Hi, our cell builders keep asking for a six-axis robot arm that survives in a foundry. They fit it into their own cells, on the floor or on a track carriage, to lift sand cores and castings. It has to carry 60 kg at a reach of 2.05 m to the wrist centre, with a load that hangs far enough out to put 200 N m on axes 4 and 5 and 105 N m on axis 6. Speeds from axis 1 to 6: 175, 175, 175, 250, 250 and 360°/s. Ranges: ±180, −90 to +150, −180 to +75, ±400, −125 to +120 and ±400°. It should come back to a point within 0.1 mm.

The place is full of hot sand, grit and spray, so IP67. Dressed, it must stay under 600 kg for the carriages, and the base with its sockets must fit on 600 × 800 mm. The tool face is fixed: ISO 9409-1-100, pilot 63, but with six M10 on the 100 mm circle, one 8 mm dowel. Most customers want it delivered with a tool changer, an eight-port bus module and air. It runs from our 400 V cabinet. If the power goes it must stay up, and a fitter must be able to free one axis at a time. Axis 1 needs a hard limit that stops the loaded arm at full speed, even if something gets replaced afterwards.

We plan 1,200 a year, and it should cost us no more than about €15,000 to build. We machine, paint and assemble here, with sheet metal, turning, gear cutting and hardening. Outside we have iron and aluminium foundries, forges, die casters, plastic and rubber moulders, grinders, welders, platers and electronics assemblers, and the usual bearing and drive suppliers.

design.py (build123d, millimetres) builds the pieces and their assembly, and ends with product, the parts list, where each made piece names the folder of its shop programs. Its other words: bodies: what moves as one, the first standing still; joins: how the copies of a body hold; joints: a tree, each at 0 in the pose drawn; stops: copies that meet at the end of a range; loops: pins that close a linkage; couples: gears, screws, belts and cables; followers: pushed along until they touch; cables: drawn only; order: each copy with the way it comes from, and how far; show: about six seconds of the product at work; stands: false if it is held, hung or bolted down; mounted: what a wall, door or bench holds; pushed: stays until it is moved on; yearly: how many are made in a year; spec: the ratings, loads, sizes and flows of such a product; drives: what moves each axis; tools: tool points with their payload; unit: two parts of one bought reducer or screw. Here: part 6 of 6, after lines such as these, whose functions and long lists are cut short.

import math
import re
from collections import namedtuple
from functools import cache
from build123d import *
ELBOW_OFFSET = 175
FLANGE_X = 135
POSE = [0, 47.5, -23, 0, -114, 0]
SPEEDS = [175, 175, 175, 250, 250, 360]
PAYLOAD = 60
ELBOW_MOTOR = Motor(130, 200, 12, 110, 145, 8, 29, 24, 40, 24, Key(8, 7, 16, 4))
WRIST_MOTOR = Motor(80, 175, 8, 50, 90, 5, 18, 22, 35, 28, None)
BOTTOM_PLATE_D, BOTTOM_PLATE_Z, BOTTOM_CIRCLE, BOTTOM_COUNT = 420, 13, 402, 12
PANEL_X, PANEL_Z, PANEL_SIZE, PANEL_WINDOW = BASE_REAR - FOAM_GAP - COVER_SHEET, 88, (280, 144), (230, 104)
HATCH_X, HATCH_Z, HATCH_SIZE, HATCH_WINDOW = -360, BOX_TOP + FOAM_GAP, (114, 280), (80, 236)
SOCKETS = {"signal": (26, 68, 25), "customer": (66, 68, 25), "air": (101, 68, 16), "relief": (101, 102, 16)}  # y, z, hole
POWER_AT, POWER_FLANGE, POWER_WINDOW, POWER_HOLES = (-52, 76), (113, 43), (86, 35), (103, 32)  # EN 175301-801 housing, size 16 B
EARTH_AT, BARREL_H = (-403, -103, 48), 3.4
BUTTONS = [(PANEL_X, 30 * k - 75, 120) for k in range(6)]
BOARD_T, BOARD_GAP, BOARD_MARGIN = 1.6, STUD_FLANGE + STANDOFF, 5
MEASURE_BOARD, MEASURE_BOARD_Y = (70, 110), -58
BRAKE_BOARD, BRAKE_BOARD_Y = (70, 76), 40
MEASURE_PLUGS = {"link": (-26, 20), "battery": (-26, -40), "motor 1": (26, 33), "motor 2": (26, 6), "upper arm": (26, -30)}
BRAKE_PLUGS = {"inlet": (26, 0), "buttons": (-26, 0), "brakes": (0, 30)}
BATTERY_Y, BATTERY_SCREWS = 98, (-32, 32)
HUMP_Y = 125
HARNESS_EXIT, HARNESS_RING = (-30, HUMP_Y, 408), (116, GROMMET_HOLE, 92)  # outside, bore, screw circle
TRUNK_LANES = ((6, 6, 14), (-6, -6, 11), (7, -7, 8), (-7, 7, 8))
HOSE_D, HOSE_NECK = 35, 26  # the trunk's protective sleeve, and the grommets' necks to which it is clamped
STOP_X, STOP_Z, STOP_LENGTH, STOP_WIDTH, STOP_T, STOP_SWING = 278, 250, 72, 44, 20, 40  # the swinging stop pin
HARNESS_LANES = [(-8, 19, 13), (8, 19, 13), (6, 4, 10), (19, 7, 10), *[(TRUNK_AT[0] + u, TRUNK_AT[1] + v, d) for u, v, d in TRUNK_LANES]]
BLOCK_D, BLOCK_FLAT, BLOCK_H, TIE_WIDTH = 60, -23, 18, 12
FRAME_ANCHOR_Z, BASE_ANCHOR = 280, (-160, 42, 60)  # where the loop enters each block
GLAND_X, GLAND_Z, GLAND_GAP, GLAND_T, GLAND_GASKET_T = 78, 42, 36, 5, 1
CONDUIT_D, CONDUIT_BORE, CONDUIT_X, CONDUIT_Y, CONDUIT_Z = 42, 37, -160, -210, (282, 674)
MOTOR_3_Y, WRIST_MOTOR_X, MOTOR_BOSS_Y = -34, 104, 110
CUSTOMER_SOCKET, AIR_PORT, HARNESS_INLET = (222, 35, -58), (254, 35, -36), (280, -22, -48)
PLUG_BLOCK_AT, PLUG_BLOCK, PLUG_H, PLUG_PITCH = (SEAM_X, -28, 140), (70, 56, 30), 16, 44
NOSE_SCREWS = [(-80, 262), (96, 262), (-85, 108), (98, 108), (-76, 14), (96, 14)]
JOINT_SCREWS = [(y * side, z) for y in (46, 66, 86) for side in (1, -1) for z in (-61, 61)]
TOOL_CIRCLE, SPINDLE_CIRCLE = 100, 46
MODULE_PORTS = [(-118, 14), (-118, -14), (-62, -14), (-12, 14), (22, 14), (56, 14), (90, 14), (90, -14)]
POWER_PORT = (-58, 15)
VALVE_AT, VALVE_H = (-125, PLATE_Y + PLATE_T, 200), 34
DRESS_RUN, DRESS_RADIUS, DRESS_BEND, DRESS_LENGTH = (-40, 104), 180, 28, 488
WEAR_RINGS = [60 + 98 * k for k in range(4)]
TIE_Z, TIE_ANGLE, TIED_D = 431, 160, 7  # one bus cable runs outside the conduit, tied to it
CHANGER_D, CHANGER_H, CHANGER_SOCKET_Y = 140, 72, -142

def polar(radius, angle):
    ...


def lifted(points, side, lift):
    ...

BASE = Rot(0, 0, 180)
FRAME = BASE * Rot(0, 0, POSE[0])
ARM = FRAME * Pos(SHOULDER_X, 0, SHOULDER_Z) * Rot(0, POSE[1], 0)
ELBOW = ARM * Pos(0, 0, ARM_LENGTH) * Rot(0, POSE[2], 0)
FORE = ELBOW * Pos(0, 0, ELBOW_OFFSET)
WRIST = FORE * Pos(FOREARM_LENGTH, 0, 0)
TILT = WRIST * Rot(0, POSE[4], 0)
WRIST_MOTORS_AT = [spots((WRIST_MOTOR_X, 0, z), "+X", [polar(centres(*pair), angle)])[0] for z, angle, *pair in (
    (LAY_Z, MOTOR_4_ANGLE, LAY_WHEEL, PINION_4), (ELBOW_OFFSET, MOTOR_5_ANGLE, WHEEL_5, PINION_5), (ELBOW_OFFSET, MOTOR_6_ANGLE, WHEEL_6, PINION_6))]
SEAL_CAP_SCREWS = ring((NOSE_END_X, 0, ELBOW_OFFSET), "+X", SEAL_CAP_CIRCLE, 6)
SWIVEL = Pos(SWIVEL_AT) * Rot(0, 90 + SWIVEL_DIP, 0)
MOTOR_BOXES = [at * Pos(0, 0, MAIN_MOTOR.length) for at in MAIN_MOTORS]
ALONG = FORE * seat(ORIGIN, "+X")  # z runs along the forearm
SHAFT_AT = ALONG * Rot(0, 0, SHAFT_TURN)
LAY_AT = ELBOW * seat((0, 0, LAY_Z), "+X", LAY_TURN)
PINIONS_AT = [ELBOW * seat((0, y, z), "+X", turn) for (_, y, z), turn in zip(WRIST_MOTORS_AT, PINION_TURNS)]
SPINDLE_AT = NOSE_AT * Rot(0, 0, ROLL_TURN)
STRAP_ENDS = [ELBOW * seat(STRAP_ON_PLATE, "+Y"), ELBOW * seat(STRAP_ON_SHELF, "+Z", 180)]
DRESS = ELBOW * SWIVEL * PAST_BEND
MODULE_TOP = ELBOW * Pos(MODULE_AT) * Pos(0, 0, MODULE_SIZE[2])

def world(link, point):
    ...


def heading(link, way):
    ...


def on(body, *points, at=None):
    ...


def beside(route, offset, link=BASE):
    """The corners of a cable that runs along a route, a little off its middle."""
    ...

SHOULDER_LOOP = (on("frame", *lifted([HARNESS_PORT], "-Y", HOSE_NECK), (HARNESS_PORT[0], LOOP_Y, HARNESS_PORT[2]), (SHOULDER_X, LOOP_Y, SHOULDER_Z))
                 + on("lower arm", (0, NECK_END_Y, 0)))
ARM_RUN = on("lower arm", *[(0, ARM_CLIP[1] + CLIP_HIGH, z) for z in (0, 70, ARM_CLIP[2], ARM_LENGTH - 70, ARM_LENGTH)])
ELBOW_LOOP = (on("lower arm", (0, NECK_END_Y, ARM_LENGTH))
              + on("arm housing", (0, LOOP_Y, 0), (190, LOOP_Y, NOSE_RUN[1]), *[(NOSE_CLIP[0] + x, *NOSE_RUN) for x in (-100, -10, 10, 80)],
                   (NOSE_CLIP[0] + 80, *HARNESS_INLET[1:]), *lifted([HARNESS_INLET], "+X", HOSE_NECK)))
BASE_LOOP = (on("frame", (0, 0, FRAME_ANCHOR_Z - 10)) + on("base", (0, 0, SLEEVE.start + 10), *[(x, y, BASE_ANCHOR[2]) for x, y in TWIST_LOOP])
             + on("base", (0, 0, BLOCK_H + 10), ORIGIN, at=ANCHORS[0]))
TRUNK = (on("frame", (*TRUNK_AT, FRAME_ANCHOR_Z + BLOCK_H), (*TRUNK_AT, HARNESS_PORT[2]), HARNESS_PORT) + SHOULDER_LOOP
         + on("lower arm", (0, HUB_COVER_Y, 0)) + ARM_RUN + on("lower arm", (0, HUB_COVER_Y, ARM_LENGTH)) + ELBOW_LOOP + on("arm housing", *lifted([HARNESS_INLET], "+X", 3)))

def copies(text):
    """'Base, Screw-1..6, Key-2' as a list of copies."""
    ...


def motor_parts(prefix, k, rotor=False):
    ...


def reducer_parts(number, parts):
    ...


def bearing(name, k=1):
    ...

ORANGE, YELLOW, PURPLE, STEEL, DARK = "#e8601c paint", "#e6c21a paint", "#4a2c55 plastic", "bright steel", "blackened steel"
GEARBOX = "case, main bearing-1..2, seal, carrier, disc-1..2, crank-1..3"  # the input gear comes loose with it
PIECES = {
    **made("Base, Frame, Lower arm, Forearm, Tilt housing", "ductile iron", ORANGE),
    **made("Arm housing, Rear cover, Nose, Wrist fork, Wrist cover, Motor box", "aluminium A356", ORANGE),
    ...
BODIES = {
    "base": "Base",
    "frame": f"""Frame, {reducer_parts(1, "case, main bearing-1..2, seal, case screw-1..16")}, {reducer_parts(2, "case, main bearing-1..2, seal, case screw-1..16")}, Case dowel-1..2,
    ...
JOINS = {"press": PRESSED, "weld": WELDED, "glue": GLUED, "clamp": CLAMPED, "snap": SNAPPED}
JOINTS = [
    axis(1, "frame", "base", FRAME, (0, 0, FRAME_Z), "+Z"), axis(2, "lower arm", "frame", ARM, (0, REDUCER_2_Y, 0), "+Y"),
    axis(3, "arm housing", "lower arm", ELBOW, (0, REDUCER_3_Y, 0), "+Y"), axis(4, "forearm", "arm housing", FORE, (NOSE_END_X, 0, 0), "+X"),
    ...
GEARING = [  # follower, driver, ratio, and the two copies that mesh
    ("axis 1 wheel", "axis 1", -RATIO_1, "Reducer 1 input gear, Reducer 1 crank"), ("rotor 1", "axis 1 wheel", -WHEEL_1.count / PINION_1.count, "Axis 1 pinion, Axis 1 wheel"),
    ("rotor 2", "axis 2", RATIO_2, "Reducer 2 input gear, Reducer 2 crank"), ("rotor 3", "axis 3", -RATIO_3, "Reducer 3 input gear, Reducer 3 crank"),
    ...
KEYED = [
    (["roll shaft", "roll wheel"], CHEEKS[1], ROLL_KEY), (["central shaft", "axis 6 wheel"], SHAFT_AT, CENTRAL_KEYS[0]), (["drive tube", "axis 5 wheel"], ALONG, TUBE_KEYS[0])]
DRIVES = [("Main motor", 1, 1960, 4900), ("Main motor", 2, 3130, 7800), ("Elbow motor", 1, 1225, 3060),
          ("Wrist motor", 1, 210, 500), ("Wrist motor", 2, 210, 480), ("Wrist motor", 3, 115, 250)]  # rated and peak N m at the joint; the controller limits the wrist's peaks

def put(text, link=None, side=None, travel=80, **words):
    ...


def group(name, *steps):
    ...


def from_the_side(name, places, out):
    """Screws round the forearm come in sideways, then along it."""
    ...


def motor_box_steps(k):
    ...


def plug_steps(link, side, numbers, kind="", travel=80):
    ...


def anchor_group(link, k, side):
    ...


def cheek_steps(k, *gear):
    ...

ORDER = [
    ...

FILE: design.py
    put("@turret", BASE, "+Z", 200), put("Reducer 1 output screw-1..12", BASE, "-Z", 190),
    put("Stop peg-1..2", FRAME, "+X"), put("Stop pin, Stop buffer-1..2", FRAME, "+X"), put("Pivot washer", FRAME, "+X"), put("Stop pivot", FRAME, "+X"),
    anchor_group("Frame", 2, "+Z"), put("@frame anchor", FRAME, "-Z", 360), put("Bracket sealing ring-1..2", FRAME, "-Y"), put("Frame bracket screw-1..2", FRAME, "-Y"),
    anchor_group("Base", 1, "-Z"), put("@base anchor", path=[heading(BASE, (10, 0, 0)), heading(BASE, (0, 0, -100))]), put("Base bracket screw-1..2", BASE, "-Z", 100),
    put("Wall grommet-1, Axis 2 O-ring, Case dowel-2", FRAME, "-Y"), put("Hose clip-1", FRAME, "-Y"),
    put("Sealing ring-10, Frame cap, Main motor O-ring-2", FRAME, "+Y"), group("harness ring", put("Harness ring"), put("Motor cable grommet", FRAME, "+Y")), put("@harness ring", FRAME, "+Y"),
    put("Magnetic plug-1, Frame cover screw-1..7", FRAME, "+Y"), *plug_steps(FRAME, "+Y", "1..3"),
    put("Sealing ring-11, Main motor O-ring-1", FRAME, "+Z"), put("Magnetic plug-2", FRAME, "+Z"), *plug_steps(FRAME, "+Z", 4),
    group("motor 1", put(motor_parts("Main motor", 1, True)), put("Axis 1 pinion", FRAME, "-Z")), put("@motor 1", FRAME, "+Z", 450), *motor_box_steps(1),
    put(reducer_parts(2, GEARBOX), FRAME, "-Y", 200), put("Reducer 2 case screw-1..16", FRAME, "-Y"),
    group("lower arm", put("Lower arm"), put("Output dowel-4..6, Elbow dowel-1..3, Damper-1..4, Edge guard", ARM, "+Y"), put("Pad cover", ARM, "+X"), put("Pad cover screw-1..2", ARM, "+X"),
          put("Harness clip-1", path=[heading(ARM, (-7, 0, 0)), heading(ARM, (0, 140, 0))]), put("Damper screw-1..4, Edge guard screw-1..2, Harness clip screw-1", ARM, "+Y", 140)),
    put("@lower arm", ARM, "-Y", 150), put("Reducer 2 output screw-1..12", ARM, "-Y", 170),
    group("motor 2", put(motor_parts("Main motor", 2, True)), put("Reducer 2 input gear", FRAME, "-Y"), put("Axis 2 input screw", FRAME, "-Y")),
    put("@motor 2", FRAME, "+Y", 260), *motor_box_steps(2),
    # The layshaft and the central shaft get their rear bearings on the bench press. The housing is warmed to 80 C, so that the outer rings slide in without force
    group("upper arm", put("Arm housing"), put("Nose dowel-1..2", ELBOW, "+X"),
          group("tubular shaft unit", put("Forearm"), put("Seal sleeve", FORE, "-X", 230),
                group("seal cap", put("Seal cap"), put("Forearm seal", FORE, "-X")), put("@seal cap", FORE, "-X", 230),
                put(bearing("Forearm front"), FORE, "-X", 200), put("Forearm lock nut", FORE, "-X", 180),
                group("nose", put("Nose"), put(bearing("Forearm rear"), FORE, "-X"), put("Nose O-ring", FORE, "+X"), put(bearing("Layshaft", 2), FORE, "-X"),
                      put(bearing("Pinion"), FORE, "-X")), put("@nose", FORE, "-X", 200),
                *from_the_side("Seal cap screw", [(y, z - ELBOW_OFFSET) for _, y, z in SEAL_CAP_SCREWS], 50),
                group("drive tube", put("Drive tube"), put("Shaft seal-1", FORE, "-X"),
                      *[put(name, FORE, "+X") for name in ("Shaft seal-2", "Shaft needle bearing-1", "Shaft needle bearing-2", bearing("Drive tube", 2), "Tube circlip-2", "Tube seal-2",
                                                           "Tube shim")], put("Key 6x6-2", ALONG, "+X")),
                put("@drive tube", FORE, "+X", 650), *[put(name, FORE, "-X", 90) for name in (bearing("Drive tube"), "Tube circlip-1", "Tube seal-1, Hub dowel-1", "Axis 4 wheel", "Axis 4 wheel screw-1..8")],
                group("layshaft", put("Layshaft"), put("Key 5x5-1", LAY_AT, "+X", 30), put("Layshaft wheel", FORE, "-X"), put(bearing("Layshaft"), FORE, "-X")),
                put("@layshaft", FORE, "-X", 100),  # its front bearing can't pass the axis 4 wheel, so that journal is chilled in dry ice and slides into it
                put("Key 6x6-1", ALONG, "+X", 120), put("Axis 5 wheel", FORE, "-X"), put("Wheel circlip", FORE, "-X"),
                group("central shaft", put("Central shaft"), put("Key 4x4-1", SHAFT_AT, "+X", 30), put("Axis 6 wheel", FORE, "-X"), put(bearing("Central shaft"), FORE, "-X")),
                put("@central shaft", FORE, "-X", 700),
                put("Tilt bevel pinion", FORE, "+X"), put("Tube nut, Mitre shim, Wrist dowel-1..2", FORE, "+X"),
                put("Key 4x4-2", path=[heading(SHAFT_AT, (3, 0, 0)), heading(SHAFT_AT, (0, 0, 40))]), put("Shaft mitre gear", FORE, "+X")),
          put("@tubular shaft unit", ELBOW, "+X", 180), *from_the_side("Nose screw", [(y, z - ELBOW_OFFSET) for y, z in NOSE_SCREWS], 55),
          *plug_steps(ELBOW, "+Z", 6), *plug_steps(ELBOW, "-Y", 7), *plug_steps(ELBOW, "+X", 8), put("Wall grommet-2", ELBOW, "+X"), put("Hose clip-2", ELBOW, "+X"),
          put("Axis 3 O-ring, Case dowel-3, Harness clip-2", ELBOW, "-Y"), put(reducer_parts(3, GEARBOX), ELBOW, "-Y", 100), put("Reducer 3 case screw-1..12, Harness clip screw-2", ELBOW, "-Y")),
    put("@upper arm", ELBOW, "+Y", 60), put("Reducer 3 output screw-1..12", ARM, "-Y", 160),
    # The wrist is built, shimmed, closed and run on the bench, and goes on as one unit
    group("wrist", put("Wrist fork"), put("Tilt seal-1", WRIST, "+Y"), put("Tilt seal-2", WRIST, "-Y"), put("Tilt shim-1", WRIST, "+Y"), put("Tilt shim-2", WRIST, "-Y"),
          put("Tilt housing", WRIST, "+X", 220), put("Hub dowel-2, Preload shim", WRIST, "+Y"),
          group("tilt gear", put("Tilt gear"), put(bearing("Tilt"), WRIST, "-Y")), put("@tilt gear", WRIST, "+Y"), put("Tilt gear screw-1..7", WRIST, "+Y"),  # into the warmed fork
          group("roll shaft", put("Roll bevel pinion"), put("Roll shim", WRIST, "-Y"),
                put(bearing("Roll shaft"), WRIST, "-Y"), put(bearing("Roll tail"), WRIST, "+Y"), put("Long key 6x6", WRIST, "+X", 50)),
          put("@roll shaft", WRIST, "-Y", 180), group("trunnion", put("Trunnion"), put(bearing("Tilt", 2), WRIST, "+Y")),
          *[put(name, WRIST, "-Y") for name in ("@trunnion", "Trunnion screw-1..6", "Roll wheel", "Roll circlip")],
          group("cartridge", put("Spindle cartridge"), put(bearing("Spindle"), TILT, "+X"), put("Cartridge O-ring", TILT, "-X"),
                group("spindle", put("Spindle"), put(bearing("Flange"), TILT, "+X"), put("Hub dowel-3", TILT, "+X")), put("@spindle", TILT, "+X", 120),
                put("Spindle shim", TILT, "-X"), put("Key 8x7", path=[heading(SPINDLE_AT, (6, 0, 0)), heading(SPINDLE_AT, (0, 0, -50))]),
                put("Roll bevel wheel", TILT, "-X"), put("Spindle circlip", TILT, "-X")),
          put("@cartridge", TILT, "+X", 120), group("flange cap", put("Flange cap"), put("Flange seal", TILT, "+X")),
          *[put(name, TILT, "+X") for name in ("@flange cap", "Flange cap screw-1..6", "Tool flange", "Flange screw-1..6")],
          put("Tilt bevel wheel", path=[heading(WRIST, (0, -27, 0)), heading(WRIST, (-120, 0, 0))]),  # a mandrel through the other cheek holds and backs it
          *cheek_steps(1), put("End washer", WRIST, "-Y", 140), put("Cross shaft screw-1", WRIST, "-Y", 150),
          *cheek_steps(2, put("Cross mitre gear", WRIST, "+Y"), put("Cross shaft screw-2", WRIST, "+Y")),
          put("Sync plate", WRIST, "+Y"), put("Sync plate screw-1..2", WRIST, "+Y"), put("Wrist O-ring", WRIST, "-X")),
    put("@wrist", WRIST, "+X"), *from_the_side("Wrist screw", [(0, z) for _, z in JOINT_SCREWS], -45),
    *[step for k, pinion in enumerate(("Axis 4 pinion", "Axis 5 pinion", "Axis 6 pinion"), 1) for step in (
        group(f"motor {3 + k}", put(motor_parts("Wrist motor", k, True)), put(pinion, ELBOW, "+X"), put(f"Pinion pin-{k}", PINIONS_AT[k - 1], "+X")),
        put(f"Wrist motor O-ring-{k}", ELBOW, "-X", 220), put(f"@motor {3 + k}", ELBOW, "-X", 300), put(f"Wrist motor screw-{4 * k - 3}..{4 * k}", ELBOW, "-X", 220))],
    put("Plug block", ELBOW, "-X", 220), put("Plug block screw-1..2", ELBOW, "-X", 220), *plug_steps(ELBOW, "+Y", "3..4", "small", 250), put("Elbow motor O-ring", ELBOW, "+Y", 250),
    group("motor 3", put(motor_parts("Elbow motor", 1, True)), put("Reducer 3 input gear", ELBOW, "-Y"), put("Axis 3 input screw", ELBOW, "-Y")),
    put("@motor 3", ELBOW, "+Y", 290), put("Elbow motor screw-1..4", ELBOW, "+Y", 250),
    *[put(name, ELBOW, "-X", 240) for name in ("Cover spacer-1..6, Ear gasket, Rubber washer", "Cover gasket", "Rear cover")], put("Rear cover screw-1..6, Ear screw", ELBOW, "-X", 300),
    group("root cover", put("Root cover"), put("Grommet-1", ARM, "-Y")), put("@root cover", ARM, "-Y"),
    group("elbow cover", put("Elbow cover"), put("Grommet-2", ARM, "-Y")), put("@elbow cover", ARM, "-Y"), put("Hub cover screw-1..12, Hose clip-3..4", ARM, "-Y"),
    *[put(name, BASE, "-Z", 30) for name in ("Bottom gasket", "Bottom plate", f"Bottom plate screw-1..{BOTTOM_COUNT}")],
    group("connector plate", put("Connector plate"), put("Power socket, Signal socket-1..2, Air bulkhead, Relief valve", BASE, "-X"), put("Power socket screw-1..4", BASE, "-X"),
          put("Power socket nut-1..4, Signal socket nut-1..2, Bulkhead nut-1..2, Brake release button-1..6", BASE, "+X"), put("Button nut-1..6", BASE, "-X")),
    put("Earth terminal, Panel gasket", BASE, "-X"), put("Earth screw", BASE, "-X"), put("@connector plate", BASE, "-X"), put("Connector plate screw-1..3, Button guard", BASE, "-X"),
    put("Button guard screw-1..3", BASE, "-X"),
    group("boards", put("Board cover"), *[put(name, BASE, "-Z") for name in ("Weld stud-1..10", "Standoff-1..10", "Measurement board, Brake board, Battery", "Board screw-1..10")]),
    put("Hatch gasket", BASE, "+Z", 50), put("@boards", BASE, "+Z", 50), put("Board cover screw-1..6", BASE, "+Z", 30),
    group("conduit rail", put("Conduit rail"), put("Conduit clamp-1..2", ARM, "-X"), put("Clamp screw-1..4", ARM, "+Y")),
    put("@conduit rail", ARM, "-X"), put("Rail screw-1..2", ARM, "-X"), put("Arm conduit", ARM, "-Z", 400),  # clamps and wear rings open and close round their conduit
    group("valve plate", put("Valve plate"), put("Conduit boom", ELBOW, "-Y"), put("Plate screw-4", ELBOW, "+Y"), put("Boom sleeve", ELBOW, "-X"),
          put("Set screw", ELBOW, "-Y"), put("Air valve", ELBOW, "+Y", 140), put("Valve screw-1..2, Earth terminal-2", ELBOW, "+Y"), put("Earth screw-2", ELBOW, "+Y"),
          put("Earth terminal-3", ELBOW, "+Z", 30), put("Earth screw-3", ELBOW, "+Z")),
    put("@valve plate", ELBOW, "+Z", 250), put("Plate screw-1..3", ELBOW, "+Y", 140), put("Fieldbus module", ELBOW, "+Y"), put("Module screw-1..2, Bus plug-1..8, Supply plug", ELBOW, "+Z"),
    put("Customer plug, Air coupling", ELBOW, "+Y"), put("Conduit holder, Swivel sleeve", ELBOW, "+Z"), put("Holder screw-1..2", ELBOW, "+Z"),
    group("wrist conduit", put("Wrist conduit"), *[put(f"Wear ring-{k}", DRESS, "+Z", DRESS_LENGTH) for k in (1, 2, 3, 4)], put("Conduit tie", DRESS, "+Z")),
    put("@wrist conduit", path=[heading(ELBOW * SWIVEL, (0, 0, 145)), heading(ELBOW, (0, 200, 0))]),
    group("tool changer", put("Tool changer"), put("Changer dowel", TILT, "-X")), put("@tool changer", TILT, "+X"), put("Changer screw-1..6", TILT, "+X", 100)]


def cable(d, finish, *runs):
    """A cable round a row of corners, with the widest bends that fit between them."""
    bodies, points = zip(*[corner for run in runs for corner in run])
    legs = [b - a for a, b in zip(points, points[1:])]
    needs = [0, *[math.tan(math.radians(a.get_angle(b) / 2)) + 0.001 for a, b in zip(legs, legs[1:])], 0]
    radii = [leg.length / (a + b) for leg, a, b in zip(legs, needs, needs[1:])]
    marks = [(bodies[0], points[0], legs[0])]
    for k in range(1, len(legs)):
        short = needs[k] * min(radii[k - 1:k + 1])
        marks += [(bodies[k], points[k] + leg.normalized() * way * short, leg) for way, leg in ((-1, legs[k - 1]), (1, legs[k]))]
    marks.append((bodies[-1], points[-1], legs[-1]))
    kept = marks[:1] + [mark for mark, after in zip(marks[1:], marks[2:]) if min((mark[1] - after[1]).length, (mark[1] - points[0]).length) > 2] + marks[-1:]
    return {"d": d, "finish": finish, "through": [[body, [round(c, 2) for c in at], [round(c, 4) for c in way.normalized()]] for body, at, way in kept]}


def from_socket(name, x, dy=0, dz=0):
    y, z, *_ = SOCKETS.get(name, POWER_AT)
    return on("base", (PANEL_X + 22, y + dy, z + dz), (x, y + dy, z + dz))


def from_board(name, z, pin=0):
    (u, v), y = (MEASURE_PLUGS[name], MEASURE_BOARD_Y) if name in MEASURE_PLUGS else (BRAKE_PLUGS[name], BRAKE_BOARD_Y)
    return on("base", (HATCH_X + u, y - v - pin, HATCH_Z - BOARD_GAP - BOARD_T), (HATCH_X + u, y - v - pin, z))


def round_loop(lane, y, *before):
    """Along y to the block in the base, round the twist loop and up the sleeve."""
    u, v, _ = HARNESS_LANES[lane]
    x, z = BASE_ANCHOR[0] + u, BASE_ANCHOR[2] - v
    return on("base", *before, (x, y, z)) + beside(BASE_LOOP, (u, v, 0))[::-1]


def to_main_motor(k, way, *loop):
    """From the block in the frame out through the harness ring, round a loop and through a gland."""
    (x, y, _), ex, ez = HARNESS_LANES[k + 1 - way], HARNESS_EXIT[0] + 18 * k - 9, HARNESS_EXIT[2] - 8 * way
    return (on("frame", (x, y, FRAME_ANCHOR_Z + BLOCK_H), (x, y, 335 - 10 * way), (ex, y, ez), (ex, HUMP_Y + 3, ez), (ex, HUMP_Y + 70, ez), *loop)
            + on("frame", (GLAND_X + 85, way * GLAND_GAP / 2, GLAND_Z), (GLAND_X + 25, way * GLAND_GAP / 2, GLAND_Z), (9, way * GLAND_GAP / 2, GLAND_Z), at=MOTOR_BOXES[k]))


def motor_leads(way, d):
    """From the plug block to the four upper motors: way 1 for power and brake, -1 for the resolver."""
    x, y, z = PLUG_BLOCK_AT[0] - PLUG_BLOCK[2] - PLUG_H, PLUG_BLOCK_AT[1] + PLUG_PITCH / 2 * way, PLUG_BLOCK_AT[2]
    rear, side = WRIST_MOTOR_X - WRIST_MOTOR.length - 10, MOTOR_3_Y + ELBOW_MOTOR.length + 5
    leads = [on("arm housing", (x, y + dy, z + dz), (rear - 40, y + dy, z + dz), (rear - 40, my, mz - 18 * way), (rear, my, mz - 18 * way))
             for (_, my, mz), dy, dz in zip(WRIST_MOTORS_AT, (-4, -4, 4), (-4, 4, 4))]
    leads.append(on("arm housing", (x, y + 4, z - 4), (25 + 10 * way, y + 4, z - 4), (25 + 10 * way, 5 * way - 16, 110), (54 + 5 * way, 5 * way - 16, 56), (54 + 5 * way, 80, 56),
                    (90, 112, 56), (90, 132, -18 * way), (90, side + 8, -18 * way), (45, side, -18 * way), (9, side, -18 * way)))
    return [cable(d, BLACK, lead) for lead in leads]


def from_port(k, rise):
    x, y = MODULE_PORTS[k]
    return on("arm housing", (x, y, 58), (x, y, 58 + rise), at=MODULE_TOP)


def into_conduit(u, v):
    """Through the wrist conduit to the tool changer."""
    start, end = DRESS_RUN
    corner = end + DRESS_RADIUS * math.tan(math.radians(DRESS_BEND / 2))
    route = on("arm housing", *[(0, 0, z) for z in (start - 70, start, end - 10, corner)], at=ELBOW * SWIVEL) + on("arm housing", (0, 0, 10), at=DRESS) + WRIST_LOOP
    return beside(route, (u, v, 0), ELBOW * SWIVEL)


BLACK, GREY, GREEN, BLUE = "black rubber", "#a9adb8 plastic", "#5cb85c plastic", "#1f62c8 plastic"
CONDUIT_MOUTH = Vector(-205, -120, 215)
WRIST_LOOP = (on("arm housing", (0, 0, DRESS_LENGTH), (0, 0, DRESS_LENGTH + 80), at=DRESS) + on("forearm", (120, 60, -190), (150, -165, -90))
              + on("flange", (CHANGER_SOCKET_Y, 0, FLANGE_X - 110), (CHANGER_SOCKET_Y, 0, FLANGE_X + 30)))
POWER_TRUNK, RESOLVER_TRUNK, CUSTOMER_TRUNK, AIR_TRUNK = (beside(TRUNK, (u, v, 0)) for u, v, _ in TRUNK_LANES)
HOSE_Y, BLOCK_FOOT_Z = VALVE_AT[1] + 22, PLUG_BLOCK_AT[2] - PLUG_BLOCK[1] / 2
TIED_AT, STRAP_TAIL = polar((CONDUIT_D + TIED_D) / 2, TIE_ANGLE), [(x, 0, BARREL_H) for x in (14, 26, 34)]

# Supply, from the controller's cabinet, which is left out:
#   motor power   six three-phase outputs, 400 V; 40 A peak on axes 1 and 2, 20 A on axis 3, 8 A on axes 4 to 6; earth    power socket
#   brakes        24 V, 5 A, and one release line; the cabinet's stop circuit cuts this line and the motor power      power socket, brake board
#   measurement   24 V, 0.2 A, and the RS-485 link; a 3.6 V battery keeps the turn counts                              signal socket, measurement board
#   customer      24 V, 2 A, fieldbus, and air at 6 bar                                                                customer socket, air bulkhead
# Motors 1 and 2: windings, brake and thermistor in a 13 mm cable (4 x 2.5 + 4 x 0.5), resolver in a 10 mm cable from the measurement board.
# Motors 3 to 6: a 14 mm power and brake trunk (1.5 and 0.75) and an 11 mm resolver trunk to the plug block, then two leads to each motor.
# Each release button feeds its own brake through the brake board, whose outputs join the motor cables behind the power socket.
# In a power cut a 24 V battery box goes onto the power socket instead of the cabinet's plug. It feeds the brakes' 24 V, but not the release line.
# The base has an earth lead and screw of its own; a core of each motor cable earths the motor and the link that carries it. The cabinet fuses the motor power.
CABLES = [
    cable(3.6, "#9acd32 plastic", from_socket("power", -378, -6, 14), on("base", (-378, -95, 125), *[(EARTH_AT[0] - BARREL_H, EARTH_AT[1], z) for z in (110, EARTH_AT[2] + 14)])),
    cable(13, BLACK, from_socket("power", -320, 9, -9), round_loop(0, -24, (-250, -24, 41)), to_main_motor(0, 1, (-130, 225, 490))),
    cable(13, BLACK, from_socket("power", -320, -9, -9), round_loop(1, -40, (-245, -40, 41)), to_main_motor(1, 1, (-75, 235, 345), (-120, 300, 300), (-75, 345, 390))),
    cable(10, BLACK, from_board("motor 1", 80), round_loop(2, -44, (-230, -52, 58)), to_main_motor(0, -1, (-110, 215, 500))),
    cable(10, BLACK, from_board("motor 2", 104), round_loop(3, -66, (-240, -70, 100)), to_main_motor(1, -1, (-30, 290, 440))),
    cable(14, BLACK, from_socket("power", -320, 0, 9), round_loop(4, -24, (-250, -24, 57)), POWER_TRUNK,
          on("arm housing", (245, -22, -40), (150, -2, -40), (88, -2, -40), (88, -2, BLOCK_FOOT_Z))),
    cable(11, BLACK, from_board("upper arm", 100), round_loop(5, -12), RESOLVER_TRUNK,
          on("arm housing", (255, -22, -56), (215, -28, -44), (150, -17, -48), (88, -17, -48), (88, -17, BLOCK_FOOT_Z))),
    cable(8, BLACK, from_socket("customer", -300), round_loop(6, -26, (-235, -26, 70)), CUSTOMER_TRUNK,
          on("arm housing", *lifted([CUSTOMER_SOCKET], "-Y", 67), *lifted([CUSTOMER_SOCKET], "-Y", 8))),
    cable(8, BLUE, from_socket("air", -300), round_loop(7, -4, (-230, -4, 56)), AIR_TRUNK, on("arm housing", *lifted([AIR_PORT], "-Y", 47), *lifted([AIR_PORT], "-Y", 8))),
    *[cable(HOSE_D, BLACK, run) for run in (SHOULDER_LOOP, ARM_RUN[1:-1], ELBOW_LOOP)],  # sleeves of coated glass braid guard the trunk against splash and chafing
    *motor_leads(1, 7), *motor_leads(-1, 5),
    cable(4, GREY, from_socket("signal", -380), from_board("link", 120)[::-1]),
    cable(5, BLACK, from_socket("power", -345, 14, 4), from_board("inlet", 110)[::-1]),
    cable(6, BLACK, from_socket("power", -370, -14, 4), from_board("brakes", 116)[::-1]),
    *[cable(1.2, finish, on("base", (HATCH_X + 20 * pin, BATTERY_Y, HATCH_Z - BOARD_GAP - 18), (HATCH_X + 20 * pin, BATTERY_Y, z)), from_board("battery", z, pin)[::-1])
      for pin, z, finish in ((-1, 96, "red plastic"), (1, 104, BLACK))],
    *[cable(2, GREY, on("base", (x + 17, y, z), (HATCH_X - 26, y, z)), from_board("buttons", 134)[::-1]) for x, y, z in BUTTONS],
    # The cell's own dress: conduits, bus cables and air hoses. With it on, the cell keeps axes 4 and 6 within about half a turn
    # A strap ties the arm conduit to the boom, and the supply lead and a hose run on down inside it
    cable(40, PURPLE, on("frame", (-60, -130, 300), (-60, -300, 330), (120, -340, 420)), on("lower arm", (-110, -300, 60), (CONDUIT_X, CONDUIT_Y, 200), (CONDUIT_X, CONDUIT_Y, CONDUIT_Z[0]))),
    cable(40, PURPLE, on("lower arm", (CONDUIT_X, CONDUIT_Y, CONDUIT_Z[1]), (CONDUIT_X, CONDUIT_Y, 712), (-250, CONDUIT_Y, 830), (-262, CONDUIT_Y, 1020)), on("arm housing", CONDUIT_MOUTH)),
    cable(40, PURPLE, WRIST_LOOP),
    cable(8, GREEN, on("arm housing", *lifted([CUSTOMER_SOCKET], "+Y", 150), (222, 225, -58), (450, 205, 50), (430, 200, 250), (200, 200, 280), (10, 200, 370)), from_port(2, 60)[::-1]),
    cable(10, BLUE, on("arm housing", *lifted([AIR_PORT], "+Y", 130), (254, 210, -36), (335, 205, 95), (120, 215, 114), (-60, 165, 108), (-191, HOSE_Y, 108), (-191, HOSE_Y, 158))),
    cable(8, GREEN, from_port(7, 90), on("arm housing", (280, 222, 330), (280, 222, 480), (135, 226, 480), (135, 230, 345), (270, 234, 345), (270, 234, 470), (90, 225, 500)), into_conduit(*polar(12, -51))),
    *[cable(7, finish, from_port(k, rise), on("arm housing", (x, 190, z)), into_conduit(*polar(12, 51 * n)))
      for n, (k, finish, rise, x, z) in enumerate(((0, BLACK, 110, 20, 420), (3, GREY, 100, 30, 430), (4, BLACK, 80, 50, 410), (5, GREY, 90, 60, 400), (6, GREY, 70, 70, 385)))],
    cable(TIED_D, GREEN, from_port(1, 90), on("arm housing", (30, 190, 395)), on("arm housing", (-40, -40, -70), (-40, -40, 40), at=ELBOW * SWIVEL),
          on("arm housing", (-30, -30, 20), (-30, -30, WEAR_RINGS[2]), (*polar(46, TIE_ANGLE), WEAR_RINGS[3]), (*TIED_AT, TIE_Z - 30), (*TIED_AT, TIE_Z), at=DRESS), beside(WRIST_LOOP, (*TIED_AT, 0), DRESS)),
    cable(3.6, GREY, on("arm housing", *STRAP_TAIL, at=STRAP_ENDS[0]), on("arm housing", *STRAP_TAIL[::-1], at=STRAP_ENDS[1])),
    cable(11, BLACK, on("arm housing", (*POWER_PORT, 86), (*POWER_PORT, 230), at=MODULE_TOP), on("arm housing", (-110, 90, 385), (-165, -40, 330), CONDUIT_MOUTH + (10, 0, 60), CONDUIT_MOUTH + (8, 0, 0))),
    cable(10, BLUE, on("arm housing", (-191, HOSE_Y, 246), (-191, HOSE_Y, 300), (-240, 165, 330), (-215, 160, 450), (-70, 150, 440), (-90, 80, 345), (-178, -20, 325),
                       CONDUIT_MOUTH + (0, 0, 70), CONDUIT_MOUTH)),
    cable(10, GREY, on("arm housing", (-85, HOSE_Y, 290), (-85, HOSE_Y, 335), (-228, 177, 335), (-203, 172, 436), (-70, 164, 426), (20, 165, 440)), into_conduit(0, 0))]

product = {
    "name": "Six-axis foundry robot, 60 kg, 2.05 m",
    "yearly": 1200,
    "pieces": PIECES,
    "bodies": {name: copies(text) for name, text in BODIES.items()},
    "joins": [[other, *copies(host), kind] for kind, table in JOINS.items() for host, text in table.items() for other in copies(text)],
    "joints": JOINTS,
    "stops": [{"joint": "stop pin", "at": side * STOP_SWING, "between": ["Stop pin-1", f"Stop buffer-{k}"]} for k, side in ((1, 1), (2, -1))],
    "followers": [{"joint": "stop pin", "between": ["Stop pin-1", "Stop lug-1"], "pushed": True}],
    "couples": [{"follows": follows, "drive": drive, "ratio": ratio, "between": copies(pair), **({"unit": True} if "Reducer" in pair else {})} for follows, drive, ratio, pair in GEARING],
    "loops": [{"between": pair, "at": world(at, (d / 2, 0, z)), "axis": heading(at, "+Z")} for pair, at, (_, d, z) in KEYED],
    "drives": [{"joint": f"axis {n}", "by": [f"{motor} stator-{k}", f"{motor} rotor-{k}"], "rated": rated, "peak": peak, "speed": SPEEDS[n - 1], "brake": True,
                **({"with": f"axis {n - 1}"} if n > 4 else {})} for n, (motor, k, rated, peak) in enumerate(DRIVES, 1)],  # motor 6 turns with axis 4 as well
    "tools": [{"on": "Tool flange-1", "at": world(TILT, (FLANGE_X, 0, 0)), "payload_kg": PAYLOAD}],
    "cables": CABLES,
    "order": ORDER,
    "show": [{"move": {f"axis {k}": angle - POSE[k - 1] for k, angle in enumerate(angles, 1)}, "seconds": seconds} for angles, seconds in (
        ((0, 58, -38, 0, -110, 0), 0.8),
        ((15, 5, 15, 0, -110, 0), 1.2),
        ((-80, -15, -25, 60, -40, -90), 1.5),
        ((-168, 35, -10, -20, 55, 30), 1.3),
        ((-180, 45, -10, -20, 55, 30), 1),
        (POSE, 2))],
    "stands": False,
    "mounted": ["Base-1"],
    "spec": {"grams": 525000,
             "volts": 400, "ip": 67, "mates": [["Tool flange-1", f"PCD {TOOL_CIRCLE}"]],
             "loads": [{"joint": f"axis {n}", "newton_metres": torque} for n, torque in ((4, 200), (5, 200), (6, 105))]}}
